We run promotions at trade fairs and build our own stand equipment. We need a table-top robot on wheels, with an arm that hands business cards to passers-by, so that one host can serve a busy stand.

1. Quantity: one robot a year. Our sign workshop builds it, with one fitter and no moulds or dies made for the job.
2. Cards are 90 x 50 x 0.3 mm. It must hold a printer's pack of 100 and give them out singly. The next card must be on offer within 8 s of a request.
3. It must offer the card with its centre at least 450 mm above the table, to visitors anywhere in a 160° arc ahead. A pull under 2 N must free the card.
4. While a card is on offer, the holding end must take a 5 N horizontal tug toward the visitor without slipping, damage or tipping.
5. It must drive at 0.3 m/s or more, turn on the spot, and stop by itself before a table edge when driving forward or back.
6. Standing ready with a card straight ahead, it must fit 360 mm long, 320 mm wide and 700 mm high. One person lifts it onto the table: 5 kg at most.
7. Our stand equipment runs at 11.1 V. The robot must run for 1 hour at a 30 W average draw, and recharge from our 19 V adaptors (5.5 x 2.1 mm plug).
8. One press must stop all motion. It must not restart by itself.
9. The host steers it from a few metres away. A visitor asks for a card by holding out a hand, without touching anything.
10. It should look like a small expedition vehicle and speak short invitations.
11. Use is indoors and dry.

# The design

**What one card asks of the machine**

1. **Time.** A card has to be drawn, lifted and turned to the visitor in 8 s. I allow 57° of arm swing at 55°/s each way (2.1 s together), one feeder turn at 300°/s (1.2 s) and up to 180° of turning at 60°/s (3 s). That makes 6.3 s.
2. **Load.** A card weighs about 1.4 g, so the 5 N tug governs. It acts high up and tests the shoulder, the turning axis and the stance.

**Turning to the visitor**

3. **A turret, not a turning vehicle.** Turning the whole robot about the middle of its wheels would sweep its tail corners round a 220 mm radius and scrub the tyres for every visitor. A turret swings ±90° with the wheels still.
4. **Turret drive.** It runs on a 120 mm ring bearing. A 0.18 N m stepper drives it through 20 and 100 teeth, which gives 0.18 × 5 = 0.9 N m at standstill; I count on 0.6. The clip stands 73 mm to the side of the axis, so a forward tug asks 5 × 0.073 = 0.37 N m.
5. **Wires.** They rise through the open centre. A loose coil of about 0.6 m between two clips takes up the swing, so no plug is twisted.

**One rigid arm and a sloping magazine**

6. **No parallel linkage.** A four-bar arm would keep the head at one angle, but it adds pivots with play and gaps that close on fingers. I use one welded frame on one shoulder. The head then tilts with the arm, so the feeder is set to suit: with the arm 12° below level, its finger (40° from the long bar) points up at 28°, and the magazine rises at the same 28°.
7. **Height.** The shoulder is 317 mm above the table. The card is offered with the long bar 45° above level. The clip is then 153 mm higher, at 470 mm, and the card's centre at 466 mm. The model shows the bar raised to 70°, with the clip at 525 mm.
8. **Frame.** It is 8 mm square mild steel tube with a 1 mm wall. A tug twists the lower cross bar with 5 × 76 = 380 N mm, or 380 / (2 × 49 × 1) ≈ 4 MPa. Bending asks more: one bar alone, taking the whole 5 × 225 = 1130 N mm, would see 1130 / 58 ≈ 19 MPa, and S235 yields at 235. Strength is no issue; the 6 mm inside carries the head sensor's three wires. The cross bars bring the clip back into the plane of the outer shoulder bearing.
9. **Shoulder drive.** The tug needs up to 5 × 0.225 = 1.13 N m. The arm's weight adds about 0.28 N m a quarter turn out of phase, so the worst angle asks √(1.13² + 0.28²) = 1.16 N m. A friction limiter slips at 1.2 N m, before the worm gear is harmed. That is too close for its spread, so the controller offers the card at 45°, where tug and weight ask 5 × 0.153 + 0.28 × cos 45° = 0.96 N m. A fifth of the setting is left for the spread. The 1.0 N m worm motor lifts the arm easily and locks when off. Two 608 bearings carry the shaft.

**One card, never two**

10. **Cards stand on edge.** The clip's plane is upright, so a flat stack would need a quarter twist on every card. A hundred cards take 30 mm, and a sprung pusher holds them to the wall.
11. **A lobe, not a round feed roller.** A round roller would go on to drive the second card once the first had left. The lobe pushes the outer card to the take-away roller, then leaves the stack. The gate gap is 0.45 mm, one and a half cards.
12. **One servo drives both rollers.** A turn of the feed roller turns the 20 mm take-away roller 38/18 times, or 133 mm of travel. Even after the lobe's share of the turn, more than the card's 90 mm remains, so the card ends up free in the clip. An estimated 7 N pull asks 7 × 0.010 × 38/18 = 0.15 N m; the servo stalls at 0.5.
13. **The clip.** A sprung steel leaf presses a felt pad on the card, against a flat clear cone that leads the card in. I estimate 1.2 N of pressure and about 1 N to pull the card out.

**Standing and driving on a table**

14. **Four driven wheels, 120 mm wheelbase, and two tail castors.** With 46 N of weight and a friction of 0.8, turning on the spot asks about 0.21 N m a wheel; each motor gives 0.35. Moving the rear axle back to the castors' place would stretch the wheelbase to 201 mm and raise that to 0.36 N m. A steel ballast of 0.5 kg, 100 x 107 x 6 mm, steadies the robot against a tug. It hangs under the floor, as motors and drive board leave too little height above it.
15. **Edges.** Four downward sensors sit in the wheel tracks, 45 mm ahead of the front axle and 45 mm behind the castors. At 4.7 kg I estimate a stop within 34 mm.
16. **Supply.** An 11.1 V, 3 Ah pack holds 33 Wh. A latching stop button cuts the motor supply and drops a relay that only the start button pulls in again.

**Making one with a sign workshop**

- Shell: ABS sheet of 2 to 4 mm, laser-cut, with the curved pieces bent hot over formers. This keeps the body light and needs no mould. Tabs and slots locate the mudguards and spikes.
- Clear walls, carrier and most feeder plates: laser-cut acrylic. M3 screws at 0.25 N m pull about 420 N; a 9 mm washer spreads that to under 8 MPa.
- Floor, brackets and shelf: laser-cut 2 mm aluminium; the brackets are bent.
- Ballast: sawn from 100 x 6 mm flat steel, drilled, tapped and painted.
- Body and column bars: acetal, sawn and tapped, so screws need no nuts.
- Shoulder shaft, bearing housing and shoulder disc: turned. Gears are hobbed: acetal for the turret and servo, brass for the pinion, aluminium on the roller shafts.
- Gear case, roller hood and sensor holder: printed in PETG, because they are hollow or have sockets.
- Arm: sawn tube and bar with a laser-cut finger and hub plate, TIG-welded, then painted.
- Bought: motors, servo, limiter, bearings, wheels, castors, battery, switches, sensors, speaker and take-away roller.

**Assembly and service**

1. Screw the ballast under the floor, from above. Fit motors, posts, castors, battery and drive board to the floor, then the sides, rear panel and wheels.
2. Build the deck with turret and stepper. Slots in the motor shelf set the gear mesh by ±0.5 mm. Plug it in through the open front, then fit nose and bumper.
3. Press the bearings onto the shaft, slide them into the housing, and build the column round it.
4. Build the feeder unit, cement it to the carrier, and set the gate with a feeler gauge.
5. Draw the wires through the painted arm, fit the head, and mount the arm with its key and dome nut.
6. Plug in arm and feeder from behind and close the hatch. The hatch also gives access to the control board later.

**Check against the brief**

1. One a year, no moulds or dies: met.
2. Pack of 100: met. Single cards: to be tested. Time: 6.3 s at full speed leaves 1.7 s for starting and stopping, to be tested.
3. Height 466 mm and arc 180°: met. Release near 1 N: to be tested.
4. Tug: turret 0.37 of 0.6 N m, met on paper. Shoulder 0.96 of 1.2 N m with the long bar at 45°: met on paper; the limiter's setting is to be tested. Rolling: the tug asks 5 × 0.040 / 4 = 0.05 N m a wheel. Whether the unpowered gearboxes hold that isn't shown; the torque that turns them backwards has to be measured, and if it is lower, the wheels need a brake or self-locking gears. Tipping: the tug acts at 470 mm, with the centre of mass an estimated 70 mm inside the tipping edge in the worst pose. Without ballast the robot would tip at 4.0 × 9.81 × 70 / 470 = 5.8 N, too near 5 N for an estimate. The ballast is centred 100 mm inside the nearest tipping edge and raises that to 4.5 × 9.81 × 70 / 470 = 6.6 N: met on paper, to be tested.
5. Speed: 500°/s on 80 mm tyres is 0.35 m/s, met. Turning and edge stop: to be tested.
6. Size 321 x 283 x 576 mm with the arm raised to 70°, and lower with a card on offer: met. The pieces and a pack of cards come to 4.0 kg and the ballast to 0.5 kg. With an estimated 0.2 kg of cables and electronics that makes 4.7 of 5 kg. The 0.3 kg left is too little to rest on an estimate, so this stays open until the wired robot is weighed; any excess must come off the shell or the shoulder disc, not the ballast. A ballast of 1 kg would have broken the limit.
7. 33 Wh / 30 W = 1.1 h with a new pack; an aged one may fall short, to be tested. Below 30 / 11.1 = 2.7 Ah it can't last the hour and must be replaced. The charging socket fits the adaptor, and a charger on the drive board turns its 19 V into 1 A at up to 12.55 V for the pack.
8. Stop and no self-restart: provided, to be tested.
9. Radio on the control board and hand sensor on the feeder: provided, to be tested. The host's handset is not included and still has to be chosen.
10. Look and voice: fenders, spikes and a speaker are fitted; the effect is for the stand to judge.
11. Indoors and dry: met; nothing is sealed.

Trade-offs I accept: the lowered head and its card reach about 50 mm ahead of the bumper, and the turned feeder sweeps about 200 mm from the turret axis. The wheels run on their gearboxes' own bushes, without encoders. Some like plugs can be swapped, so each is checked at first start.

design.py (build123d, millimetres) builds the pieces and their assembly, and ends with product, the parts list, where each made piece names the folder of its shop programs. Its other words: bodies: what moves as one, the first standing still; joins: how the copies of a body hold; joints: a tree, each at 0 in the pose drawn; stops: copies that meet at the end of a range; couples: gears, screws, belts and cables; rolls: how it runs on the floor; springs: their two ends; cables: drawn only; order: each copy with the way it comes from, and how far; show: about six seconds of the product at work; slack: loose by nature, but captive; along: threaded on before the wire is fixed; yearly: how many are made in a year; spec: the ratings, loads, sizes and flows of such a product; drives: what moves each axis; tools: tool points with their payload. Part 1 of 4:

FILE: design.py
"""Card-giving promotional robot: four-wheel base, turret, card feeder and welded arm.

The origin lies on the floor under the turret's axis. The nose points to -y; the arm is on the -x side.
"""
from collections import namedtuple
from math import acos, atan2, copysign, cos, degrees, dist, hypot, pi, radians, sin, sqrt, tan

from build123d import *


# ---------------------------------------------------------------- common sizes
PLATE = 3  # acrylic and ABS sheet
SKIN = 2  # ABS sheet of nose and column
ALU = 2  # aluminium sheet
BAR, COL_BAR = 8, 10  # square bar of the base's frame and of the column's
PLAY = 0.2  # between cut edges, and of a tab in its slot
CEMENT = 0.05  # gap of a cemented seam
TAB = 12
M2_CLEAR, M3_CLEAR, M4_CLEAR, M5_CLEAR, M6_CLEAR = 2.4, 3.4, 4.5, 5.5, 6.6
M3_WIDE = 3.6  # in plates of 5 mm
PITCH = {2: 0.4, 3: 0.5, 4: 0.7, 5: 0.8, 6: 1}
SINK = {3: 6.72, 4: 8.96}  # heads of ISO 10642
CLINCH_HOLE = 4.2
WASHER_T = 0.8  # of an M4 washer, and of a large M3
EDGE, SMALL_EDGE = 0.5, 0.3  # chamfers of turned pieces
EDGE_BREAK = 0.3  # on the cut edges of floor and bumper
MODULE, BACKLASH = 1, 0.12

# ---------------------------------------------------------------- base
HALF = 88  # half the shell's width
INNER = HALF - PLATE
SKIRT_Z, DECK_Z, DECK_T = 20, 140, 4
FLOOR_Z = 21
FLOOR_TOP, DECK_UNDER = FLOOR_Z + ALU, DECK_Z - DECK_T
TAIL_Y, SEAM_Y, CHIN_Y = 79, -78, -200
NOSE_R = 106
NOSE_Y, NOSE_Z = CHIN_Y + NOSE_R, DECK_Z - NOSE_R  # axis of the nose's curve
TOE_Y, TOE, TOE_R = -100, 6, 30  # the sides turn in toward the chin
PATCH_X, PATCH_ANGLE, PATCH_R, PATCH_PITCH, PATCH_HOLE = 46, 50, 17, 4.6, 2.6  # angles run down from the nose's top
GRILLE_SLOTS, GRILLE_PITCH, GRILLE_SLOT, GRILLE_ANGLES = 13, 6.3, 2.6, (66, 85)
VENT_SLOTS, VENT_PITCH, VENT_SLOT, VENT_ANGLES = 7, 4.2, 2.2, (29, 35)
EYE_X, EYE_ANGLE, EYE_D = 49, 33, 12  # motion sensor
KEY_X = -67  # the rear panel's key in the deck
POST_H = DECK_UNDER - FLOOR_TOP
POST_X, POST_YS = INNER - BAR / 2, (TAIL_Y - PLATE - BAR / 2, -68)
POSTS = [(side * POST_X, y) for y in POST_YS for side in (-1, 1)]
SIDE_SCREW_HS, REAR_SCREW_HS = (20, POST_H - 20), (30, POST_H - 30)
STUB_ALONG, STUB_H = 73, 28  # short posts behind the sides' front ends
NOSE_BAR_Y, NOSE_BAR_Z, NOSE_SCREW_X = SEAM_Y - 10, DECK_Z - SKIN - BAR / 2, 30
CHIN_BAR_L, CHIN_FOOT_X, CHIN_SCREW_XS = 146, 45, (-68, 0, 68)
CHIN_BAR_Y, CHIN_BAR_Z = CHIN_Y + SKIN + BAR / 2, FLOOR_TOP + BAR / 2
BUMPER_T, BUMPER_H, BUMPER_HALF, BUMPER_R, BUMPER_TURN, BUMPER_END = 1.5, 14, 78, 32, 65, 3
FENDER_Y, FENDER_R, FENDER_OUT, FENDER_ANGLES, FENDER_CORNER = -143, 50, 117, (-38, 92), 36
MUD_Z, MUD_YS, MUD_OUT, MUD_TAB_YS = 87, (-52, 68), 116, (-24, 42)
MUD_TOP = MUD_Z + PLATE
SPIKE_YS, SPIKE_OUT, SPIKE_TIP_H, SPIKE_ROOT, SPIKE_HS, SPIKE_TAB_H = (-50, -3), 131, 24, 113, (7, 29), 15
GUARD_L = SPIKE_YS[1] - SPIKE_YS[0] - PLATE
GUARD_H, GUARD_R, FLAP_OUT, FLAP_H = 27, 6, 126, 21
REFLECTOR_X, REFLECTOR_H = -104, 18

# wheels
TYRE_D, TYRE_W, TREADS, RIM_D = 80, 25, 30, 66
AXLE_Z, AXLE_YS, AXLE_HOLE = TYRE_D / 2, (-15, -135), 26
MOTOR_X, MOTOR_SCREW_Y, MOTOR_BOSS = 77, 8.5, 7  # 25 mm gearmotor: two M3 at 17, shaft 4
BRACKET_W, BRACKET_FOOT, BRACKET_H, BRACKET_R, BRACKET_HOLE = 32, 22, 31, 2, (13, 10)
HUB_AF, HUB_FROM, HUB_L, HUB_SET = 12, 4, 23, 4  # 12 mm wheel hexagon
TYRE_FROM, WHEEL_WEB = 14, 3  # along the axle from the motor's face
CASTER_BALL, CASTER_FLANGE, CASTER_SCREWS = 15, 7, [(-11, 0), (11, 0)]
CASTERS = [(-62, 66), (62, 66)]  # under the tail's corners, level with the tyres: they bear when the arm swings back

# electrics in the base
BATTERY, BATTERY_Y, STRAP_W, STRAP_T = (70, 37, 37), -169, 20, 1.5  # three 18650 cells and their protection board
EDGE_SENSOR_X, EDGE_SENSOR_DROP, EDGE_SENSOR_LUG, EDGE_SENSOR_SCREW, EDGE_WARNING = 100, 12, 3, -8, 45
EDGE_SENSOR_YS = CASTERS[0][1] + EDGE_WARNING, AXLE_YS[1] - EDGE_WARNING  # in the tyres' tracks, so far beyond the castors and the front axle
REAR_WING_Y, FRONT_WING_Y, WING_X, OUTRIGGER_Y = 56, -174, 106, EDGE_SENSOR_YS[0] + 7  # the floor reaches out under the sides to carry them
EDGE_LEAD_X, EDGE_LEAD_YS = 54, (42, -171)  # their leads rise through windows
DRIVE_BOARD, DRIVE_BOARD_Y, DRIVE_BOARD_LIFT, BOARD_T, BOARD_EDGE = (132, 84), -75, 10, 1.6, 4
BALLAST, BALLAST_T, BALLAST_Y, BALLAST_PITCH = (100, 107), 6, -35, (88, 80)  # 0.5 kg under the floor, centred 100 or more inside every tipping edge
PANEL_Z, JACK_X, SWITCH_X, START_X, STOP_D, START_D = 80, -60, -33, 33, 16, 12
REAR_VENTS, REAR_VENT_PITCH, REAR_VENT, REAR_VENT_ZS = 15, 8, (4, 28), (46, 113)
# the middles of the boards' sockets, and the way that their rows of pins run
DRIVE_SOCKETS = {"front left edge": (-50, -37, 0), "battery": (-24, -36, 0), "front left": (-10, -37, 0), "front right": (2, -37, 0), "stepper": (16, -37, 0),
                 "home": (31, -37, 0), "front right edge": (50, -37, 0), "motion": (61, -26, 90), "loom": (61, 5, 90), "rear left": (-19, -10, 90),
                 "rear left edge": (-50, 37, 0), "charge": (-39, 37, 0), "switch": (-26, 36, 0), "stop": (-9, 36, 0), "start": (5, 37, 0),
                 "rear right": (20, 37, 0), "rear right edge": (50, 37, 0)}
CONTROL_SOCKETS = {"loom": (0, 17, 0), "shoulder": (-24, 30, 0), "speaker": (-8, 30, 0), "front limit": (8, 30, 0), "rear limit": (24, 30, 0),
                   "potentiometer": (35, 17, 90), "card": (35, -20, 90), "feeder": (-17, -13.5, 0), "hand": (22, -13, 0)}
# The sockets' JST series: on each board, two sockets take the same plug only if their pins lie alike
PLUG_PITCH = {"PH": 2, "XH": 2.5, "XA": 2.5, "VH": 3.96, "NV": 5}
PLUG_SERIES = dict.fromkeys(DRIVE_SOCKETS | CONTROL_SOCKETS, "XH") | {"battery": "VH", "switch": "VH", "stop": "NV", "charge": "XA", "start": "PH",
                                                                      "potentiometer": "XA", "speaker": "PH", "card": "PH"}

# ---------------------------------------------------------------- turret
DISC_D, TICKS, TICK_L, TICK_W, TICK_DEEP = 150, 72, 6, 0.4, 0.3
RING_D, RING_RACE, RING_BORE, RING_T, RING_STEP = 120, 96, 70, 8, 1  # ring bearing
RING_OUTER_PCD, RING_INNER_PCD = 108, 82
DECK_HOLE, SPACER_D, SPACER_T, LOOM_HOLE = 94, 92, 6, 38
DISC_Z = DECK_UNDER - RING_STEP + SPACER_T
CARRIER_Z, CARRIER_T = DISC_Z + PLATE, 4
BED_Z = CARRIER_Z + CARRIER_T  # column and feeder stand on this
GEAR_TEETH, PINION_TEETH, GEAR_T, PINION_T, PINION_HUB_D, PINION_HUB_L = 100, 20, 6, 7, 16, 8
GEAR_Z = DECK_UNDER - RING_STEP - RING_T - GEAR_T
SPIGOT_D, SPIGOT_BORE, SPIGOT_H = RING_BORE - 0.06, 63, RING_T + SPACER_T / 2  # it centres the gear in the bearing
STACK_H = SPACER_T + PLATE + CARRIER_T  # spacer, disc and carrier; as bought they may be 1 thicker or thinner
SLEEVE_D, SLEEVE_BORE, SLEEVE_L = 6, 4.2, STACK_H - 1.5  # sleeves locate the three, and end short of the thinnest, so the screws always clamp them
DISC_SPRING, DISC_SPRING_FITTED = (8, 4.2, 0.4), 0.45  # DIN 2093 A 8, free 0.6: 210 N a screw, 2.5 MPa under its large washer
FOOT_RELIEF = 12  # in the disc, round each foot screw's washer
PINION_Y = -MODULE * (GEAR_TEETH + PINION_TEETH) / 2
PINION_Z = GEAR_Z - 1 - PINION_HUB_L
TURRET_SWING, STOP_MARGIN = 90, 12  # the one long turret screw meets a stop screw's head 3 degrees past each end
SHELF_HOLE, SHELF_R, HOME_AT = 30, 33, (0, -25)
HANGER_L, HANGERS = 30, [(-65, 0), (65, 0), (-29, -68), (29, -68)]
SHELF_Z, SHELF_SET = DECK_UNDER - HANGER_L - ALU, 0.5  # the shelf slides so far either way to set the mesh
STEPPER_SQUARE, STEPPER_PILOT, STEPPER_L = 31, 22, 28  # NEMA 17
LOOM_D, CLIP_WALL, CLIP_W, CLIP_REACH, SHELF_CLIP_X = 6.5, 1.2, 9.5, 10, 46  # one P-clip grips the loom under the shelf, another in the column

# column
COL_HALF, COL_FRONT, COL_BACK, COL_TOP, COL_R, COL_WALL = 47.5, -22, 52, 390, 28, 5
COL_BAR_L, COL_MID = 2 * COL_HALF - PLATE, -PLATE / 2
COL_FOOT_X, COL_SKIN_X, COL_HATCH_X = 25, 12, 31  # screws in the cross bars
FOOT_BARS = [(COL_FRONT + SKIN + COL_BAR / 2, BED_Z + COL_BAR / 2), (COL_BACK - SKIN - COL_BAR / 2, BED_Z + COL_BAR / 2)]
UPPER_BARS = [(COL_BACK - SKIN - COL_BAR / 2, 262), ((COL_FRONT + COL_BACK) / 2, COL_TOP - SKIN - COL_BAR / 2)]
HATCH_H, HATCH_EAR, SKIN_TONGUE = 108, 12, 44  # the lower back comes off to plug the control board
USB_YS, USB_W = (-2, 13), 11.5  # slot for the controller's mini-USB plug
HONEY_X, HONEY_Z, HONEY_ROWS, HONEY_COLUMNS, HONEY_PITCH, HONEY_AF = 8.5, 322, 12, 6, (5.8, 5.1), 3.7
OUTLET_X, OUTLET_Z, OUTLET = -7, 167, (24, 13)  # the feeder's cables leave here
COMPASS_Y = 9
RIB_T, RIB_ZS, RIB_TABS = 4, (176, 296), [(182, 200), (246, 276), (281, 292)]
RIB_Y = COL_FRONT + SKIN + PLAY
CONTROL_BOARD, CONTROL_BOARD_Z, CONTROL_BOARD_LIFT = (84, 72), 214, 10
SPEAKER, SPEAKER_Z = (34, 12, 34), 340

# ---------------------------------------------------------------- arm
# Its pieces are drawn with X forward, Y up and Z outward; _W is a distance from the column's middle.
SHOULDER = (20, 317)  # y, z
LINK_L, LINK_ANGLE, LINK_OFFER, LINK_HIGH = 150, 70, 45, 110  # degrees above level: as drawn, with a card on offer, and at most
HEAD_ANGLE, SLOPE = 40, 28  # the finger leans back from the long bar; the magazine rises toward the nose
LINK_LOW = SLOPE - HEAD_ANGLE  # there the finger lies along the magazine, and the clip takes the card
ROD, ROD_WALL, ROD_CORNER, VENT_D = 8, 1, 1, 3  # square steel tube of the frame
LINK_W = 124
FRAME_MID_W, HUB_W = LINK_W + ROD / 2, LINK_W + ROD
LONG_Y, REAR_Y, LONG_TAIL, REAR_TAIL, RUNG_X, BRACE_X = -21, 39, -25, -8, 53, 64  # the frame's bars; X runs along them
ELBOW, MIDDLE, TOP = ((LINK_L, y) for y in (LONG_Y, (LONG_Y + REAR_Y) / 2, REAR_Y))  # there the cross bars leave the spine
HUB_PLATE_T, HUB_PLATE_R, LINK_PILOT, LINK_PCD = 3, 23, 18, 28
HUB_PLATE_W = HUB_W - HUB_PLATE_T
WIRE_BORE, WIRE_PORT = 3.5, 5  # the head's wires run inside long bar, spine and middle bar
FINGER_W, MID_BAR_W, UPPER_BAR_W = 69.5, 90, 113
WALL_W = COL_HALF + COL_WALL
STUD = (-9, 29)  # it carries the potentiometer's stay
STUD_W, STUD_L, STUD_WASHER, STUD_POST_W, STUD_POST_L, STUD_HEX_AF, STUD_HEX_L, STUD_NECK = 79, 40, 1.6, 69, 28, 10, 22, 9
BEARING_D, BEARING_BORE, BEARING_T, BEARING_GAP = 22, 8, 7, 15  # two 608
HOUSING_D, HOUSING_FLANGE_D, HOUSING_FLANGE, HOUSING_LIP, HOUSING_PCD, RACE_CLEAR = 28, 46, 3, 2, 39, 19
HOUSING_W, HOUSING_BORE_L = COL_HALF - HOUSING_FLANGE, 2 * BEARING_T + BEARING_GAP
SHAFT_W = HOUSING_W + HOUSING_BORE_L  # the shaft's shoulder
RETAINER_T, INNER_SPACER_D = 3, 11.5
RETAINER_W = HOUSING_W - RETAINER_T
SHAFT_D, SHAFT_IN_L, SHAFT_OUT_L, FLAT, SHAFT_FLAT_FROM = 10, 56, LINK_W - SHAFT_W, 0.5, 5
SEAT_D, SLIP = BEARING_BORE + 0.005, 0.02  # the bearings' seats, k5; the play of a hub on its shaft
JOURNAL_D, RELIEF_D = BEARING_BORE - SLIP, BEARING_BORE - 0.1  # at both ends, and between the seats
KEY, KEY_L, KEY_DEEP, STUB_D, STUB_L = 2, 12, 1.2, 5, 7  # parallel key DIN 6885 A, and the thread for the dome nut
HUB_STEP_D, HUB_STEP, HUB_RIM_D, HUB_RIM, HUB_DISH_D, HUB_DISH = 52, 6, 60, 8, 48, 4
DISC_SEAT_L = ROD + HUB_STEP + HUB_RIM - HUB_DISH - 0.5  # short of the dish, so that the nut clamps the disc
COLLAR_W, COLLAR_D, COLLAR_L = 78, 22, 9
STEADY_AT, STEADY_D, STEADY_T, SPACER_L = (-17, -10), 22, 6, 10  # a clear plate steadies the frame's tail on the shaft
STEADY_W = HUB_PLATE_W - SPACER_L - STEADY_T
STAY_W, STAY_T, STAY_R, STAY_EYE_D, POT_D, POT_T, POT_SCREW_X = STUD_POST_W + STUD_POST_L, 8, 19, 32, 32, 9, 12.5
WIRE_HOLE_AT, WIRE_HOLE = (-4, -33.5), 15  # its grommet passes a JST XA or PH plug of three poles
PILLAR_L, PILLARS = 60, [(22, -28), (-22, -28), (14, 33)]
BULKHEAD_W, PILLAR_THREADS = COL_HALF - WASHER_T - PILLAR_L - ALU, [(0, 10), (PILLAR_L, PILLAR_L - 10)]
WORM_SCREWS, WORM_SHAFT = [(x, y) for x in (-9, 9) for y in (9, -24)], 6  # worm gearmotor, 18 x 33
LIMITER_W, LIMITER_D, LIMITER_L, LIMITER_HUB_D, LIMITER_HUB_L, LIMITER_SLIP = -12, 26, 40, 18, 9, 1.2  # it slips at 1.2 N m, before the worm is harmed
STOP_ARM_W, STOP_HUB_D, FLAG_R, FLAG_WIDE, DOG_R, DOG_WIDE, PIN_D = 29, 16, 23, 5, 25, 8, 3  # pinned to the shaft, on the arm's side of the limiter
FLAG_LEAD = 90 - (LINK_LOW + LINK_HIGH) / 2  # at mid-swing the flag points up, and the dog down
LIMIT_R, LIMIT_H, LIMIT_BEYOND = 26.5, 17, 8  # the flag's edge darkens the beam 1 degree past each end
BUFFER_R, BUFFER_BEYOND, BUFFER_D, BUFFER_L, BUFFER_STUD = 22, 23, 8, 12, 5  # and the dog meets the rubber just after
LIMIT_ANGLES, BUFFER_ANGLES = ((LINK_LOW + lead - beyond, LINK_HIGH + lead + beyond) for lead, beyond in ((FLAG_LEAD, LIMIT_BEYOND), (FLAG_LEAD + 180, BUFFER_BEYOND)))

# head: sizes from the elbow, with Y along the finger
FINGER_TO, FINGER_BOSS, EAR_HOLES = 62, 11, (46, 56)
CARD, CARD_T = (50, 90), 0.3  # business card
DISC_AT, CARD_SHIFT = (39, 65), (8, -3)
HEAD_DISC_D, HEAD_DISC_T, HEAD_DISC_ROUND, HEAD_WINDOWS = 68, 4, 2, 6
HEAD_DISC_W = FINGER_W - SPACER_L - HEAD_DISC_T
CONE_D, CONE_ANGLE, CONE_H, CONE_HUB_D, CONE_HUB, CONE_PIN_D, CONE_TIP_R, CONE_LEAD = 64, 15, 13.5, 24, 2.5, 10, 2, 2
RED_D, RED_L, RED_RIBS, RED_GROOVE, RED_GROOVE_DEEP = 8, 12, 6, 0.8, 0.3
LEAF_W = UPPER_BAR_W - WASHER_T - RED_L
LEAF_T, LEAF_WIDE, LEAF_ROOT, LEAF_R, LEAF_L, LEAF_ANGLE = 0.5, 12, 13, 4, 66, -32  # its angle and the holder's are taken from the long bar
LEAF_BEND, LEAF_TOE, LEAF_FREE = 22, 5, 7.5  # degrees: toward the cone, back along the card, and further than it sits for 1.2 N
LEAF_EDGE = 0.2  # its rim is brushed round, for a visitor's fingers meet it
PAD_D, PAD_H = 12, 3
HOLDER_D, HOLDER_L, HOLDER_SOCKET, HOLDER_ARM, HOLDER_ARM_T, HOLDER_ANGLE = 15, 16, 6, 69, 6, -24
REFLEX, REFLEX_PROUD = (10.2, 5.8, 7), 4  # the reflex sensor stands out of its holder to 2.7 from the card, at the peak of its range

# ---------------------------------------------------------------- feeder
# The cards stand on their long edges in a sloping magazine. Its sizes run back from the stack's front edge (_Y) and up from its floor (_H).
MOUTH, STACK_X, STACK_T = (-154.5, 53), -70, 30  # y and height above the bed: the outer card points at the lowered clip
MAGAZINE_T, MAGAZINE_H, MAGAZINE_FOOT = 5, 42, (-122, -48)
BOX_LEFT, BOX_FROM, BOX_RIGHT, BOX_FRONT, BOX_BACK, BOX_H = STACK_X - MAGAZINE_T, -36, 52, -169.5, -45, 42  # the box stands upright on the bed
BOX_WINDOW_X, CARRIER_STEP_Y = 7, -129  # the carrier's window, and where it makes room for the servo
GUIDE_D, GUIDE_L = 5, BOX_RIGHT - STACK_X
GUIDES = [(56, -GUIDE_D / 2), (CARD[1] + GUIDE_D / 2, CARD[0] / 2)]  # the first rod bears the stack and guides the pusher; the stack's tail leans on the second
JUNCTION_X, JUNCTION_YS, JUNCTION_H, SOCKET_AT, SOCKET_D = -22, (-82, -27), 81, (-38, 70), 12
PUSHER_T, PUSHER_X, PUSHER_H, PUSHER_BOSS = 5, STACK_X + STACK_T, 44, 16
PUSHER_BACK = JUNCTION_X - PUSHER_X - PUSHER_T  # a finger draws it back to the junction plate, to load
GRIP_L, GRIP_H = 20, 64  # finger tab above the first rod
SLIDER_NECK, SLIDER_D, SLIDER_TAIL_D, SLIDER_BORE, SLIDER_SEAT, SLIDER_L = 8, 12, 7, 5.1, 8, 40
SPRING_D, SPRING_WIRE, SPRING_L = 9, 0.7, BOX_RIGHT - PUSHER_X - SLIDER_SEAT
SPRING_COILS, SPRING_FREE_L = 70, 165  # it presses with 4.8 N on the full stack and 3 N on the last card
# One turn is one card. The feed roller's lobe pushes the outer card through the gate, and leaves the stack; the take-away roller draws the card right out, into the clip.
ROLLER_D, ROLLER_GRIP, ROLLER_H = 20, 0.8, 22  # their bores are so much smaller than their shafts
ROLLER_FLAT = 1.5  # a deep flat keys the soft rollers: D shaft 6 x 4.5
FEED_Y, LOBE_HUB_D, LOBE_T, LOBE_ARC, LOBE_LIFT, LOBE_PARK = 24, 16, 5, 56, 0.7, 60  # the lobe gives 16 of stroke, and at rest lies behind the wall's face
NIP_Y, TAKE_AWAY_L, NIP_PROUD = -8, 12, 0.2
FEED_AT, TAKE_AWAY_AT = (STACK_X - ROLLER_D / 2 + LOBE_LIFT, FEED_Y), (STACK_X - ROLLER_D / 2 + NIP_PROUD, NIP_Y)
PINCH_D, PINCH_L, PINCH_BORE, PINCH_DENT, END_PLAY = 12, 10, 6, 0.2, 0.3  # the idler dents the take-away roller so far
PINCH_X, PINCH_H = STACK_X + NIP_PROUD - PINCH_DENT + PINCH_D / 2, ROLLER_H - PINCH_L / 2 - END_PLAY
PIVOT_L = PINCH_L + 2 * END_PLAY
PINCH_T, PINCH_W, PINCH_R, PINCH_TAB, PINCH_SCREW_XS, PINCH_FREE = 0.5, 10, 2, 9, (-42.5, -50), -6  # its spring is bent 6 degrees toward the roller, for 9 N
GATE_Y, GATE_H, GATE_T, GATE_GAP, GATE_SET = -1, 31, 4, 1.5 * CARD_T, 1.5  # the gate is set in its slots, with a feeler gauge on the wall
GATE_LEAD, GATE_LEAD_ANGLE, GATE_LAND, THROAT_Y = 1.5, 30, 2, -5
GATE_POST_X, GATE_POST_T, GATE_POST_TO, GATE_SCREW_YS = -33, 6, 30, (-5.5, -14.5)
THROAT_SENSOR, THROAT_SENSOR_GAP, THROAT_SENSOR_H = (7, 6, 4), 2.5, 37  # it sees each card come out of the gate, and leave it
LAMP_AT = (-49, -6)
# The gears run in a closed case under the magazine, between its floor and the servo's plate
FEED_MODULE, SERVO_TEETH, FEED_TEETH, TAKE_AWAY_TEETH = 0.8, 38, 38, 18
SERVO_GEAR_T, ROLLER_GEAR_T, ROLLER_HUB_D, ROLLER_HUB_L = 5, 7, 12, 6
BUSH_D, BUSH_BORE, BUSH_L, BUSH_FLANGE_D, BUSH_FLANGE = 8, 6, 6, 11, 0.8
PIVOT_D, BUSH_SEAT = BUSH_BORE - 0.08, BUSH_D + 0.1  # plastics would crack round a pressed bush
CASE_XS, CASE_YS, CASE_TAPER, CASE_WALL, CASE_R, CASE_TONGUE = (-99, -38), (-19, 44), (-88.5, 20), 2, 4, (4, 24)
CASE_DEEP = BUSH_L + ROLLER_HUB_L + ROLLER_GEAR_T + 2 * (BUSH_FLANGE + END_PLAY)
CASE_TABS, INSERT_D, INSERT_L = [(8, 12), (37, 8)], 4, 4  # the wall's tabs in its floor: middle and length
HOOD_GAP, HOOD_WALL, HOOD_ROOF, HOOD_H, HOOD_MOUTH_X, HOOD_SCREW = 1, 2, 2.4, 31, -84, (-87, 8)  # a hood keeps hair and fingers off the rollers
SERVO_NECK, SPLINE_D = 10.5, 6
HORN_D, HORN_T, HORN_PCD = 20, 3, 14  # round servo horn with four M3
SERVO_GEAR_SINK_D, SERVO_GEAR_WEB = 6, 3.5  # counterbores: the gear's screws end inside the horn, clear of the servo's neck
SERVO_BODY, SERVO_OFFSET = (20, 40), 10  # standard servo, holes 48 x 10
SERVO_SCREWS = [(x, y - SERVO_OFFSET) for x in (-5, 5) for y in (-24, 24)]
# the middles of the walls' tabs in the carrier
LEFT_TABS, RIGHT_TABS, JUNCTION_TABS = (-110, -62), (-150, -66), (-70, -44)
FRONT_TABS, BACK_TABS, GATE_POST_TAB = (-12, 32), (0, 34), -147

CUT = Mode.SUBTRACT
UP, DOWN, LEFT, RIGHT, FRONT, BACK = (0, 0, 1), (0, 0, -1), (-1, 0, 0), (1, 0, 0), (0, -1, 0), (0, 1, 0)
FROM_BASE = (Align.CENTER, Align.CENTER, Align.MIN)


# ================================================================ features
def polar(r, angle):
    return r * cos(radians(angle)), r * sin(radians(angle))


def bearing_of(a, b):
    return degrees(atan2(b[1] - a[1], b[0] - a[0]))


def circle_of(pcd, count, first=0):
    return [polar(pcd / 2, first + k * 360 / count) for k in range(count)]


def corners(length, width):
    return [(x * length / 2, y * width / 2) for x in (-1, 1) for y in (-1, 1)]


def board_holes(size):
    return corners(size[0] - 2 * BOARD_EDGE, size[1] - 2 * BOARD_EDGE)


def place(origin, z=UP, x=None):
    return Location(Plane(origin=origin, z_dir=z, x_dir=x))


def rect(x0, x1, y0, y1, mode=Mode.ADD, r=0):
    with Locations(((x0 + x1) / 2, (y0 + y1) / 2)):
        size = abs(x1 - x0), abs(y1 - y0)
        RectangleRounded(*size, r, mode=mode) if r else Rectangle(*size, mode=mode)


def outline(*points, mode=Mode.ADD):
    clockwise = sum((b[0] - a[0]) * (b[1] + a[1]) for a, b in zip(points, points[1:] + points[:1])) > 0
    Polygon(*(points[::-1] if clockwise else points), align=None, mode=mode)


def discs(points, d, mode=Mode.ADD):
    with Locations(*points):
        Circle(d / 2, mode=mode)


def holes(points, d):
    discs(points, d, CUT)


def strut(a, b, width):
    with Locations(((a[0] + b[0]) / 2, (a[1] + b[1]) / 2)):
        Rectangle(dist(a, b), width, rotation=bearing_of(a, b))


def near(sketch, *points):
    return [min(sketch.vertices(), key=lambda v: dist((v.X, v.Y), p)) for p in points]


def tabs(middles, depth=CARRIER_T - PLAY):
    for middle in middles:
        rect(middle - TAB / 2, middle + TAB / 2, -depth, 1)


def slots(points, length, width):
    with Locations(*points):
        Rectangle(length + PLAY, width + PLAY, mode=CUT)


def block(x0, x1, y0, y1, z0, z1, mode=Mode.ADD):
    with Locations(((x0 + x1) / 2, (y0 + y1) / 2, (z0 + z1) / 2)):
        Box(abs(x1 - x0), abs(y1 - y0), abs(z1 - z0), mode=mode)


def barrel(d, z0, z1, mode=Mode.ADD, at=((0, 0),)):
    with Locations(*[(x, y, min(z0, z1)) for x, y in at]):
        Cylinder(d / 2, abs(z1 - z0), align=FROM_BASE, mode=mode)


def hexagon(across_flats, z0, z1, mode=Mode.ADD):
    with BuildSketch(Plane.XY.offset(z0)) as section:
        RegularPolygon(across_flats / 2, 6, major_radius=False)
    extrude(section.sketch, z1 - z0, mode=mode)


def half_section(points):
    """The (radius, z) outline of a round piece, to revolve about Z."""
    with BuildSketch(Plane.XZ) as section:
        outline(*points)
    return section.sketch


def sector(r0, r1, a0, a1):
    with BuildSketch() as ring:
        with BuildLine():
            inner, outer = CenterArc((0, 0), r0, a0, a1 - a0), CenterArc((0, 0), r1, a0, a1 - a0)
            Line(inner @ 0, outer @ 0)
            Line(inner @ 1, outer @ 1)
        make_face()
    return ring.sketch


# A bent sheet: where one of its faces starts, its heading, its thickness (to the left), and its run
# of straight lengths and (angle, inside radius) bends, positive to the left.
Fold = namedtuple("Fold", "start heading thickness run")


def fold_edges(fold, depth):
    """The line that lies `depth` inside the sheet."""
    heading = fold.heading
    point, edges = Vector(fold.start) + Vector(polar(depth, heading + 90)), []
    for step in fold.run:
        if isinstance(step, tuple):
            turn, inside = step
            radius, side = (inside + fold.thickness - depth, 90) if turn > 0 else (inside + depth, -90)
            centre = point + Vector(polar(radius, heading + side))
            middle, end = (centre + Vector(polar(radius, heading - side + turn * part)) for part in (0.5, 1))
            edges.append(Edge.make_three_point_arc(point, middle, end))
            heading += turn
        else:
            end = point + Vector(polar(step, heading))
            edges.append(Edge.make_line(point, end))
        point = end
    return edges


def fold_section(fold):
    under, over = fold_edges(fold, 0), fold_edges(fold, fold.thickness)
    ends = [Edge.make_line(under[0] @ 0, over[0] @ 0), Edge.make_line(under[-1] @ 1, over[-1] @ 1)]
    return Face(Wire(under + over + ends))


# A drilled hole: plain, tapped to `depth`, reamed or countersunk.
Bore = namedtuple("Bore", "at along d depth tap ream sink through", defaults=(False, False, 0, False))


def tapped(at, along, d, depth, through=False):
    return Bore(at, along, d, depth, tap=True, through=through)


def through(points, d, thickness, **kind):
    return [Bore((x, y, thickness), DOWN, d, thickness, through=True, **kind) for x, y in points]


def drill(bores):
    for bore in bores:
        r, core = bore.d / 2, (bore.d - PITCH[bore.d] * bore.tap if bore.tap else bore.d) / 2
        mouth = [(0, 0), (bore.sink / 2, 0), (r, bore.sink / 2 - r)] if bore.sink else [(0, 0), (r, 0)]
        if bore.through:
            foot = [(r, bore.depth), (0, bore.depth)]
        else:
            full = bore.depth + (4 * PITCH[bore.d] if bore.tap else 0)
            foot = [(r, bore.depth), (core, bore.depth)] * bore.tap + [(core, full), (0, full + 0.6 * core)]
        add(place(bore.at, bore.along) * Solid.revolve(half_section(mouth + foot).face(), 360, Axis.Z), mode=CUT)


def gear_outline(teeth, module=MODULE):
    """Involute teeth of 20 degrees; one is centred on X."""
    pitch, pressure = module * teeth / 2, radians(20)
    base, tip, root = pitch * cos(pressure), pitch + module, pitch - 1.25 * module
    involute = lambda a: tan(a) - a
    half = lambda r: degrees((pi * module / 2 - BACKLASH) / (2 * pitch) + involute(pressure) - involute(acos(min(base / r, 1))))
    low = root + 0.25 * module
    radii, foot, edges = [low + (tip - low) * k / 4 for k in range(5)], half(low) + degrees(0.15 * module / root), []
    for middle in (k * 360 / teeth for k in range(teeth)):
        rise, fall = ([polar(r, middle + side * half(r)) for r in radii[::-side]] for side in (-1, 1))
        after = middle + 360 / teeth
        edges += [Edge.make_line(polar(root, middle - foot), rise[0]), Edge.make_spline([Vector(p) for p in rise]),
                  Edge.make_three_point_arc(rise[-1], polar(tip, middle), fall[0]), Edge.make_spline([Vector(p) for p in fall]),
                  Edge.make_line(fall[-1], polar(root, middle + foot)),
                  Edge.make_three_point_arc(polar(root, middle + foot), polar(root, (middle + after) / 2), polar(root, after - foot))]
    return Face(Wire(edges))


def square_bar(size, length, bores=(), corner=0):
    with BuildPart() as bar:
        with BuildSketch():
            rect(-size / 2, size / 2, -size / 2, size / 2, r=corner)
        extrude(amount=length)
        drill(bores)
    return bar.part


def end_taps(length, d=3, depth=9):
    return [tapped((0, 0, 0), UP, d, depth), tapped((0, 0, length), DOWN, d, depth)]


def cross_taps(way, heights, size=BAR, d=3):
    return [tapped((-way[0] * size / 2, -way[1] * size / 2, h), way, d, size, True) for h in heights]


def ring(d, bore, length, edge=0):
    with BuildPart() as sleeve:
        barrel(d, 0, length)
        if edge:
            chamfer(sleeve.edges().filter_by(GeomType.CIRCLE), edge)
        barrel(bore, 0, length, CUT)
    return sleeve.part


# ================================================================ base
def side_x(y):
    """The outside of a side plate."""
    return HALF - max(TOE_Y - y, 0) * tan(radians(TOE))


def toed(side, along, z, depth=0):
    """A place on the turned-in part of a side plate, with Z outward."""
    way, out = Vector(-side * sin(radians(TOE)), -cos(radians(TOE)), 0), Vector(side * cos(radians(TOE)), -sin(radians(TOE)), 0)
    return place(Vector(side * HALF, TOE_Y, z) + way * along - out * depth, out, UP)


def on_nose(x, angle, depth=0):
    """A place on the nose, with Z outward."""
    out = Vector(0, -sin(radians(angle)), cos(radians(angle)))
    return place(Vector(x, NOSE_Y, NOSE_Z) + out * (NOSE_R - depth), out, RIGHT)


STUB_FEET = [toed(side, STUB_ALONG, FLOOR_TOP, PLATE + BAR / 2).position for side in (-1, 1)]
BRACKET_FEET = [(side * (MOTOR_X - BRACKET_HOLE[0]), y + dy * BRACKET_HOLE[1]) for y in AXLE_YS for side in (-1, 1) for dy in (-1, 1)]
FRAME_FEET = POSTS + [(p.X, p.Y) for p in STUB_FEET] + [(side * CHIN_FOOT_X, CHIN_BAR_Y) for side in (-1, 1)]
DRIVE_BOARD_FEET = [(x, y + DRIVE_BOARD_Y) for x, y in board_holes(DRIVE_BOARD)]
BALLAST_FEET = [(x, y + BALLAST_Y) for x, y in corners(*BALLAST_PITCH)]
CASTER_FEET = [(x + u, y + v) for x, y in CASTERS for u, v in CASTER_SCREWS]
EDGE_SENSORS = [Pos(side * EDGE_SENSOR_X, y, FLOOR_Z) * Rot(Z=90 - 90 * side) for y in EDGE_SENSOR_YS for side in (-1, 1)]
EDGE_SENSOR_FEET = [(side * (EDGE_SENSOR_X + EDGE_SENSOR_SCREW), y) for y in EDGE_SENSOR_YS for side in (-1, 1)]
FLOOR_BORES = through(DRIVE_BOARD_FEET, CLINCH_HOLE, ALU)


def make_floor():
    """Its front wings fill the bumper's corners, under the fenders."""
    back, front, edge = TAIL_Y - PLATE - PLAY, CHIN_Y + SKIN + PLAY, PLATE + 2 * PLAY
    right = [(HALF - edge, back), (HALF - edge, TOE_Y), (side_x(front) - edge, front)]
    with BuildPart() as floor:
        with BuildSketch():
            with Locations((0, CHIN_Y + BUMPER_R)):
                SlotCenterToCenter(2 * BUMPER_HALF, 2 * (CHIN_Y + BUMPER_R - front))
            rect(-2 * HALF, 2 * HALF, FRONT_WING_Y, 0, CUT)
            rect(-WING_X, WING_X, REAR_WING_Y, back, r=3)
            for side in (-1, 1):
                rect(side * (INNER + 0.5), side * WING_X, REAR_WING_Y, OUTRIGGER_Y, r=3)
            outline(*right, *[(-x, y) for x, y in right[::-1]])
            holes(BRACKET_FEET + FRAME_FEET + CASTER_FEET + EDGE_SENSOR_FEET + BALLAST_FEET, M3_CLEAR)
            slots([(side * (BATTERY[0] + STRAP_T + 1) / 2, BATTERY_Y) for side in (-1, 1)], STRAP_T + 1, STRAP_W + 1)
            for window in ((-68, 68, 10, 55), (-52, 52, -32, 0), (-38, 38, -110, -40), (-52, 52, -146, -118), (-28, 28, -182, -156)):
                rect(*window, CUT, r=6)
            for side in (-1, 1):
                rect(side * 58, side * 74, -104, -46, CUT, r=6)
                rect(side * (EDGE_LEAD_X - 11), side * (EDGE_LEAD_X + 11), EDGE_LEAD_YS[1] - 13, EDGE_LEAD_YS[1] + 13, CUT, r=6)
        extrude(amount=ALU)
        drill(FLOOR_BORES)
    return floor.part


BALLAST_BORES = through(corners(*BALLAST_PITCH), 3, BALLAST_T, tap=True)


def make_ballast():
    with BuildPart() as plate:
        with BuildSketch():
            RectangleRounded(*BALLAST, 3)
        extrude(amount=BALLAST_T)
        drill(BALLAST_BORES)
    return plate.part


POST_BORES = end_taps(POST_H) + cross_taps(RIGHT, SIDE_SCREW_HS) + cross_taps(BACK, REAR_SCREW_HS)
STUB_BORES = end_taps(STUB_H)[:1] + cross_taps(RIGHT, SIDE_SCREW_HS[:1])
NOSE_BAR_BORES = end_taps(2 * INNER) + cross_taps(BACK, [INNER + side * NOSE_SCREW_X for side in (-1, 1)])
CHIN_BAR_BORES = (cross_taps(BACK, [CHIN_BAR_L / 2 + side * CHIN_FOOT_X for side in (-1, 1)])
                  + cross_taps(RIGHT, [CHIN_BAR_L / 2 + x for x in CHIN_SCREW_XS]))


def make_post():
    return square_bar(BAR, POST_H, POST_BORES)


def make_stub_post():
    return square_bar(BAR, STUB_H, STUB_BORES)


def make_nose_bar():
    return square_bar(BAR, 2 * INNER, NOSE_BAR_BORES)


def make_chin_bar():
    return square_bar(BAR, CHIN_BAR_L, CHIN_BAR_BORES)


def side_fold(side):
    straight = TAIL_Y - TOE_Y - (TOE_R + PLATE) * tan(radians(TOE / 2))
    return Fold((HALF - PLATE if side > 0 else -HALF, TAIL_Y), -90, PLATE, [straight, (-side * TOE, TOE_R), NOSE_R])


SIDE_SCREWS = [(y, FLOOR_TOP + h) for y in POST_YS for h in SIDE_SCREW_HS] + [(NOSE_BAR_Y, NOSE_BAR_Z)]
STUB_SCREW_Z = FLOOR_TOP + SIDE_SCREW_HS[0]


def make_right_side():
    under = SKIN + PLAY
    with BuildPart() as plate:
        extrude(fold_section(side_fold(1)), DECK_Z, dir=UP)
        with BuildSketch(Plane.YZ) as profile:
            rect(CHIN_Y + under, TAIL_Y, SKIRT_Z, DECK_Z - under)
            fillet(near(profile, (CHIN_Y, DECK_Z)), NOSE_R - under)
            rect(SEAM_Y + PLAY, TAIL_Y, SKIRT_Z, DECK_Z)
            holes(SIDE_SCREWS, M3_CLEAR)
            holes([(AXLE_YS[0], AXLE_Z)], AXLE_HOLE)
            for y0, y1 in ((CHIN_Y, FRONT_WING_Y + 2 * PLAY), (REAR_WING_Y - PLAY, TAIL_Y)):
                rect(y0, y1, SKIRT_Z, FLOOR_TOP + PLAY, CUT)
            slots([(y, MUD_Z + PLATE / 2) for y in MUD_TAB_YS], TAB, PLATE)
            slots([(y + PLATE / 2, MUD_TOP + SPIKE_TAB_H) for y in SPIKE_YS], PLATE, TAB)
        extrude(amount=HALF + 1, mode=Mode.INTERSECT)
        for along, z, d in ((TOE_Y - AXLE_YS[1], AXLE_Z, AXLE_HOLE), (STUB_ALONG, STUB_SCREW_Z, M3_CLEAR)):
            with Locations(toed(1, along, z)):
                Cylinder(d / 2, 4 * PLATE, mode=CUT)
    return plate.part


def make_left_side():
    return mirror(make_right_side(), Plane.YZ)


REAR_SCREWS = [(side * POST_X, FLOOR_TOP + h) for side in (-1, 1) for h in REAR_SCREW_HS]


def make_rear_panel():
    with BuildPart() as panel:
        with BuildSketch():
            rect(PLAY - INNER, INNER - PLAY, SKIRT_Z, DECK_UNDER)
            rect(KEY_X - TAB / 2, KEY_X + TAB / 2, DECK_UNDER - 1, DECK_Z)
            holes(REAR_SCREWS, M3_CLEAR)
            holes([(0, PANEL_Z)], STOP_D + PLAY)
            holes([(START_X, PANEL_Z)], START_D + PLAY)
            holes([(JACK_X, PANEL_Z)], 8 + PLAY)
            with Locations(*[(0, z) for z in REAR_VENT_ZS]), GridLocations(REAR_VENT_PITCH, 0, REAR_VENTS, 1):
                SlotOverall(REAR_VENT[1], REAR_VENT[0], rotation=90, mode=CUT)
            rect(SWITCH_X - 9.5, SWITCH_X + 9.5, PANEL_Z - 6.35, PANEL_Z + 6.35, CUT)  # cut-out of a 19 x 13 rocker switch
        extrude(amount=PLATE)
    return panel.part


RING_SCREWS, TURRET_SCREWS = circle_of(RING_OUTER_PCD, 4, 45), circle_of(RING_INNER_PCD, 4, 45)
DECK_BORES = through(RING_SCREWS, M4_CLEAR, DECK_T, sink=SINK[4]) + through(HANGERS, M3_CLEAR, DECK_T, sink=SINK[3])


def make_deck():
    with BuildPart() as deck:
        with BuildSketch():
            rect(PLAY - INNER, INNER - PLAY, SEAM_Y + PLAY, TAIL_Y)
            holes([(0, 0)], DECK_HOLE)
            holes(POSTS, M3_CLEAR)
            slots([(KEY_X, TAIL_Y - PLATE / 2)], TAB, PLATE)
        extrude(amount=DECK_T)
        drill(DECK_BORES)
    return deck.part


NOSE_FOLD = Fold((SEAM_Y, DECK_Z), 180, SKIN, [SEAM_Y - NOSE_Y, (90, NOSE_R - SKIN), NOSE_Z - SKIRT_Z])


def make_nose():
    right = [(HALF, 0), (HALF, TOE_Y), (side_x(CHIN_Y - 1), CHIN_Y - 1)]
    patch = [(PATCH_PITCH * (i + j / 2), PATCH_PITCH * j * sqrt(3) / 2) for i in range(-4, 5) for j in range(-4, 5)]
    patch = [p for p in patch if hypot(*p) < PATCH_R]
    with BuildPart() as nose:
        extrude(Plane.YZ * fold_section(NOSE_FOLD), HALF, both=True)
        with BuildSketch():
            outline(*right, *[(-x, y) for x, y in right[::-1]])
        extrude(amount=DECK_Z + 1, mode=Mode.INTERSECT)
        with Locations(*[on_nose(side * PATCH_X + x, PATCH_ANGLE + degrees(s / NOSE_R)) for side in (-1, 1) for x, s in patch]):
            Cylinder(PATCH_HOLE / 2, 4 * SKIN, mode=CUT)
        for count, pitch, width, (a0, a1) in ((GRILLE_SLOTS, GRILLE_PITCH, GRILLE_SLOT, GRILLE_ANGLES), (VENT_SLOTS, VENT_PITCH, VENT_SLOT, VENT_ANGLES)):
            slot = sector(NOSE_R - 2 * SKIN, NOSE_R + SKIN, 90 + a0, 90 + a1).face()
            extrude([place(((k - (count - 1) / 2) * pitch, NOSE_Y, NOSE_Z), RIGHT, BACK) * slot for k in range(count)], width / 2, both=True, mode=CUT)
        with Locations(on_nose(EYE_X, EYE_ANGLE)):
            Cylinder((EYE_D + PLAY) / 2, 4 * SKIN, mode=CUT)
        with Locations(*[(side * NOSE_SCREW_X, NOSE_BAR_Y, DECK_Z) for side in (-1, 1)], *[place((x, CHIN_Y, CHIN_BAR_Z), FRONT) for x in CHIN_SCREW_XS]):
            Cylinder(M3_CLEAR / 2, 4 * SKIN, mode=CUT)
    return nose.part


BUMPER_FOLD = Fold(tuple(Vector(-BUMPER_HALF, BUMPER_R) + Vector(polar(BUMPER_R + BUMPER_T, -90 - BUMPER_TURN)) - Vector(polar(BUMPER_END, -BUMPER_TURN))),
                   -BUMPER_TURN, BUMPER_T, [BUMPER_END, (BUMPER_TURN, BUMPER_R), 2 * BUMPER_HALF, (BUMPER_TURN, BUMPER_R), BUMPER_END])


def make_bumper():
    with BuildPart() as strip:
        extrude(fold_section(BUMPER_FOLD), BUMPER_H, dir=UP)
        with Locations(*[place((x, 0, CHIN_BAR_Z - SKIRT_Z), FRONT) for x in CHIN_SCREW_XS]):
            Cylinder(M3_CLEAR / 2, 4 * BUMPER_T, mode=CUT)
    return strip.part


FENDER_FOLD = Fold(polar(FENDER_R + PLATE, 90 + FENDER_ANGLES[0]), 180 + FENDER_ANGLES[0], PLATE, [(FENDER_ANGLES[1] - FENDER_ANGLES[0], FENDER_R)])


def make_right_fender():
    middle = FENDER_R + PLATE / 2

    def cut_edge(points):
        """A cut square to the sheet, through (x, angle from the top)."""
        return Face.make_surface_from_curves(*[Edge.make_spline([Vector(x, *polar(r, 90 + a)) for x, a in points]) for r in (FENDER_R - 2, FENDER_R + PLATE + 2)])

    seam = [(side_x(FENDER_Y - FENDER_R * sin(radians(a))) + CEMENT, a) for a in range(FENDER_ANGLES[0] - 5, FENDER_ANGLES[1] + 15, 10)]
    reach = FENDER_CORNER + PLAY
    corner = [(FENDER_OUT - FENDER_CORNER + x, FENDER_ANGLES[1] + degrees((s - FENDER_CORNER) / middle)) for x, s in (polar(reach, a) for a in range(0, 91, 10))]
    with BuildPart() as fender:
        extrude(Plane.YZ.offset(side_x(CHIN_Y) - 2) * fold_section(FENDER_FOLD), FENDER_OUT - side_x(CHIN_Y) + 2, dir=RIGHT)
        for edge in (seam, corner):
            add(max(fender.part.split(cut_edge(edge), Keep.ALL), key=lambda s: s.volume), mode=Mode.REPLACE)
    return fender.part


def make_left_fender():
    return mirror(make_right_fender(), Plane.YZ)


def make_mudguard():
    with BuildPart() as plate:
        with BuildSketch() as shape:
            rect(*MUD_YS, 0, MUD_OUT - HALF)
            fillet(shape.vertices().group_by(Axis.Y)[-1], 5)
            tabs(MUD_TAB_YS, PLATE)
        extrude(amount=PLATE)
    return plate.part


def make_spike():
    root, tip = SPIKE_ROOT - HALF, (SPIKE_OUT - HALF, SPIKE_TIP_H)
    with BuildPart() as spike:
        with BuildSketch() as shape:
            outline((0, 0), (root, 0), (root, SPIKE_HS[0]), tip, (root, SPIKE_HS[1]), (0, SPIKE_HS[1]))
            fillet(near(shape, tip), 1)
            rect(-PLATE, 1, SPIKE_TAB_H - TAB / 2, SPIKE_TAB_H + TAB / 2)
        extrude(amount=PLATE)
    return spike.part


GUARD_FOLD = Fold((0, GUARD_H - PLATE), 0, PLATE, [SPIKE_ROOT - HALF - PLATE - GUARD_R, (-90, GUARD_R), GUARD_H - PLATE - GUARD_R])

def make_right_guard():
    with BuildPart() as guard:
        extrude(fold_section(GUARD_FOLD), GUARD_L, dir=UP)
    return guard.part


def make_left_guard():
    with BuildPart() as guard:
        with BuildSketch() as shape:
            rect(HALF - FLAP_OUT, 0, 0, GUARD_L)
            fillet(shape.vertices().group_by(Axis.X)[0], 1)
        extrude(amount=PLATE)
    return guard.part


# ---------------------------------------------------------------- wheel drives: Z runs out along the axle, X is up; but in bracket and castor Z is up
BRACKET_FOLD = Fold((-BRACKET_FOOT + ALU, 0), 0, ALU, [BRACKET_FOOT - ALU - BRACKET_R, (90, BRACKET_R), BRACKET_H - ALU - BRACKET_R])


def make_motor_bracket():
    height = AXLE_Z - FLOOR_TOP
    with BuildPart() as bracket:
        extrude(Plane.XZ * fold_section(BRACKET_FOLD), BRACKET_W / 2, both=True)
        fillet(bracket.edges().filter_by(Axis.X).group_by(Axis.Z)[-1], 6)
        with BuildSketch(Plane.YZ):
            holes_at = [(side * MOTOR_SCREW_Y, height) for side in (-1, 1)]
            discs(holes_at, M3_CLEAR)
            discs([(0, height)], MOTOR_BOSS + PLAY)
        extrude(amount=ALU, mode=CUT)
        barrel(M3_CLEAR, 0, ALU, CUT, [(-BRACKET_HOLE[0], side * BRACKET_HOLE[1]) for side in (-1, 1)])
    return bracket.part


HUB_BORES = [Bore((0, 0, 0), UP, 4 - PITCH[4], HUB_L, through=True), Bore((0, 0, 0), UP, 4, 9.5, ream=True), tapped((0, 0, HUB_L), DOWN, 4, 8),
             tapped((0, HUB_AF / 2, HUB_SET), FRONT, 3, HUB_AF / 2, True)]


def make_wheel_hub():
    with BuildPart() as hub:
        hexagon(HUB_AF, 0, HUB_L)
        drill(HUB_BORES)
    return hub.part


def d_shaft(d, z0, z1, flat_from):
    """A motor's shaft with its flat toward X."""
    with BuildPart() as shaft:
        barrel(d - 0.02, z0, z1)
        chamfer(shaft.edges().group_by(Axis.Z)[-1], 0.3)
        block(d / 2 - FLAT, d, -d, d, flat_from, z1, CUT)
    return shaft.part


def make_wheel_motor():
    with BuildPart() as motor:
        barrel(25, -23, 0)
        barrel(24.4, -52, -23)
        barrel(MOTOR_BOSS, 0, 2.5)
        barrel(7, -54, -52)
        barrel(2, -55, -52, at=[(0, -9), (0, 9)])
        barrel(4.04, -8, 2.5, CUT)
        barrel(3, -5, 0, CUT, [(0, -MOTOR_SCREW_Y), (0, MOTOR_SCREW_Y)])
    return motor.part


def make_wheel_motor_shaft():
    return d_shaft(4, -8, 12, 4)


def make_rim():
    seat, outer = HUB_FROM + HUB_L, TYRE_FROM + TYRE_W
    with BuildPart() as rim:
        barrel(RIM_D, TYRE_FROM, outer)
        barrel(RIM_D - 4, TYRE_FROM, seat, CUT)
        barrel(RIM_D - 4, seat + WHEEL_WEB, outer, CUT)
        barrel(19, seat - 6, seat)
        hexagon(HUB_AF + 0.1, seat - 6, seat, CUT)
        barrel(4.2, seat, outer, CUT)
        barrel(13, seat, outer, CUT, circle_of(42, 6))
    return rim.part


def make_tyre():
    with BuildPart() as tyre:
        barrel(TYRE_D, TYRE_FROM, TYRE_FROM + TYRE_W)
        chamfer(tyre.edges().filter_by(GeomType.CIRCLE), 1.5)
        with BuildSketch(Plane.XY.offset(TYRE_FROM)):
            Circle(RIM_D / 2)
            with PolarLocations(TYRE_D / 2, TREADS):
                Rectangle(4, 3)
        extrude(amount=TYRE_W, mode=CUT)
    return tyre.part


CASTER_DROP = FLOOR_Z - CASTER_BALL / 2


def make_caster():
    with BuildPart() as housing:
        with BuildSketch():
            SlotOverall(30, 12)
        extrude(amount=-CASTER_FLANGE)
        barrel(CASTER_BALL + 3, -CASTER_DROP - 3, 0)
        with Locations((0, 0, -CASTER_DROP)):
            Sphere(CASTER_BALL / 2 + 0.05, mode=CUT)
        barrel(3, -CASTER_FLANGE, 0, CUT, CASTER_SCREWS)
    return housing.part


def make_caster_ball():
    with BuildPart() as ball:
        Sphere(CASTER_BALL / 2)
    return ball.part


# ---------------------------------------------------------------- electrics of the base
def bare_board(size):
    with BuildPart() as board:
        with BuildSketch():
            Rectangle(*size)
            holes(board_holes(size), 3.2)
        extrude(amount=BOARD_T)
    return board.part


def make_drive_board():
    return bare_board(DRIVE_BOARD)


def make_battery():
    with BuildPart() as pack:
        Box(*BATTERY, align=FROM_BASE)
        fillet(pack.edges().filter_by(Axis.X), 8)
    return pack.part


def make_battery_strap():
    half = BATTERY[0] / 2
    with BuildPart() as strap:
        with BuildSketch(Plane.XZ):
            rect(-half - STRAP_T, half + STRAP_T, -ALU - STRAP_T, BATTERY[2] + STRAP_T, r=STRAP_T)
            rect(-half, half, -ALU, BATTERY[2], CUT)
        extrude(amount=STRAP_W / 2, both=True)
    return strap.part


def make_edge_sensor():  # it hangs under the floor and looks down from 9 above the table
    with BuildPart() as sensor:
        block(-4, 4, -5, 5, -EDGE_SENSOR_DROP, 0)
        block(EDGE_SENSOR_SCREW - 4, 0, -5, 5, -EDGE_SENSOR_LUG, 0)
        barrel(3.2, -EDGE_SENSOR_LUG, 0, CUT, [(EDGE_SENSOR_SCREW, 0)])
    return sensor.part


def make_motion_sensor():
    with BuildPart() as sensor:
        with Locations((0, 0, -4)):
            Sphere(9.5)
        block(-10, 10, -10, 10, -14, 0, CUT)
        barrel(EYE_D, -12, 0)
    return sensor.part


def make_main_switch():
    with BuildPart() as switch:
        block(-9.5, 9.5, -6.35, 6.35, -11, 0)
        block(-10.5, 10.5, -7.5, 7.5, 0, 2)
        with BuildSketch(Plane.XZ):
            outline((-7.85, 2), (8.3, 2), (8.3, 5), (-7.85, 2.2))
        extrude(amount=5, both=True)
        for x in (-3.5, 3.5):
            block(x - 0.4, x + 0.4, -2.4, 2.4, -17, -11)
    return switch.part


def make_stop_button():
    with BuildPart() as button:
        barrel(24, 6, 13)
        fillet(button.edges().group_by(Axis.Z)[-1], 4)
        barrel(19, 0, 6)
        barrel(STOP_D, -12, 0)
        barrel(14, -26, -12)
        for x in (-3.5, 3.5):
            block(x - 0.4, x + 0.4, -2.4, 2.4, -32, -26)
    return button.part


def make_start_button():
    with BuildPart() as button:
        barrel(9, 2, 4)
        fillet(button.edges().group_by(Axis.Z)[-1], 1)
        barrel(15, 0, 2)
        barrel(START_D, -10, 0)
        barrel(10, -16, -10)
        for x in (-3.5, 3.5):
            block(x - 0.3, x + 0.3, -1.4, 1.4, -21, -16)
    return button.part


def make_charging_socket():
    with BuildPart() as socket:
        barrel(10, 0, 2)
        barrel(8, -8, 0)
        barrel(6.5, -13, -8)
        barrel(5.6, -7, 2, CUT)
        barrel(2, -7, 1)
    return socket.part


def make_reflector():
    with BuildPart() as lens:
        with BuildSketch():
            Ellipse(9, 5.5)
        extrude(amount=3)
    return lens.part


# ================================================================ turret
def make_outer_ring():
    with BuildPart() as race:
        barrel(RING_D, 0, RING_T)
        barrel(RING_RACE + 0.1, 0, RING_T, CUT)
        barrel(4, 0, RING_T, CUT, RING_SCREWS)
    return race.part


def make_inner_ring():
    with BuildPart() as race:
        barrel(RING_RACE, 0, RING_T)
        barrel(RING_BORE, 0, RING_T, CUT)
        barrel(M4_CLEAR, 0, RING_T, CUT, TURRET_SCREWS)
    return race.part


def make_spacer_ring():
    with BuildPart() as spacer:
        with BuildSketch():
            Circle(SPACER_D / 2)
            holes([(0, 0)], RING_BORE + PLAY / 2)
            holes(TURRET_SCREWS, SLEEVE_D + PLAY)
        extrude(amount=SPACER_T)
    return spacer.part


def make_turret_sleeve():
    return ring(SLEEVE_D, SLEEVE_BORE, SLEEVE_L, SMALL_EDGE)


def make_disc_spring():
    (d, bore, t), cone = DISC_SPRING, DISC_SPRING_FITTED - DISC_SPRING[2]
    with BuildPart() as spring:
        revolve(half_section([(d / 2, 0), (d / 2, t), (bore / 2, cone + t), (bore / 2, cone)]), Axis.Z)
    return spring.part


CLIP_R = LOOM_D / 2 + CLIP_WALL


def make_loom_clip():
    """Its screw stands on Z, and its loop lies toward X."""
    with BuildPart() as clip:
        with BuildSketch(Plane.XZ):
            rect(-CLIP_W / 2, CLIP_REACH, 0, 2 * CLIP_WALL)
            discs([(CLIP_REACH, CLIP_R)], 2 * CLIP_R)
            holes([(CLIP_REACH, CLIP_R)], LOOM_D)
        extrude(amount=CLIP_W / 2, both=True)
        fillet(clip.edges().filter_by(Axis.Z).group_by(Axis.X)[0], 3)
        barrel(M3_CLEAR, 0, 2 * CLIP_WALL, CUT)
    return clip.part


FOOT_SCREWS = [(COL_MID + side * COL_FOOT_X, y) for y, z in FOOT_BARS for side in (-1, 1)]
TICK_LINES = [(polar(DISC_D / 2 - 1 - TICK_L * (1.5 if k % 6 == 0 else 1), k * 360 / TICKS), polar(DISC_D / 2 - 1, k * 360 / TICKS)) for k in range(TICKS)]


def make_graduated_disc():
    with BuildPart() as disc:
        with BuildSketch():
            Circle(DISC_D / 2)
            holes([(0, 0)], RING_BORE)
            holes(TURRET_SCREWS, SLEEVE_D + PLAY)
            holes(FOOT_SCREWS, FOOT_RELIEF)
        extrude(amount=PLATE)
        with BuildSketch(Plane.XY.offset(PLATE)):
            for a, b in TICK_LINES:
                strut(a, b, TICK_W)
        extrude(amount=-TICK_DEEP, mode=CUT)
    return disc.part


GEAR_BORES = through([HOME_AT], 3, GEAR_T, tap=True) + through(TURRET_SCREWS, M4_CLEAR, GEAR_T)
SPIGOT_TOP = GEAR_T + SPIGOT_H
SPIGOT_OUTSIDE = [(SPIGOT_D / 2, GEAR_T), (SPIGOT_D / 2, SPIGOT_TOP - 1), (SPIGOT_D / 2 - 1, SPIGOT_TOP)]
SPIGOT_INSIDE = [(SPIGOT_BORE / 2, SPIGOT_TOP), (SPIGOT_BORE / 2, GEAR_T)]


def make_turret_gear():
    with BuildPart() as gear:
        extrude(gear_outline(GEAR_TEETH), GEAR_T, dir=UP)
        revolve(half_section(SPIGOT_OUTSIDE + SPIGOT_INSIDE), Axis.Z)
        barrel(LOOM_HOLE, 0, GEAR_T, CUT)
        drill(GEAR_BORES)
    return gear.part
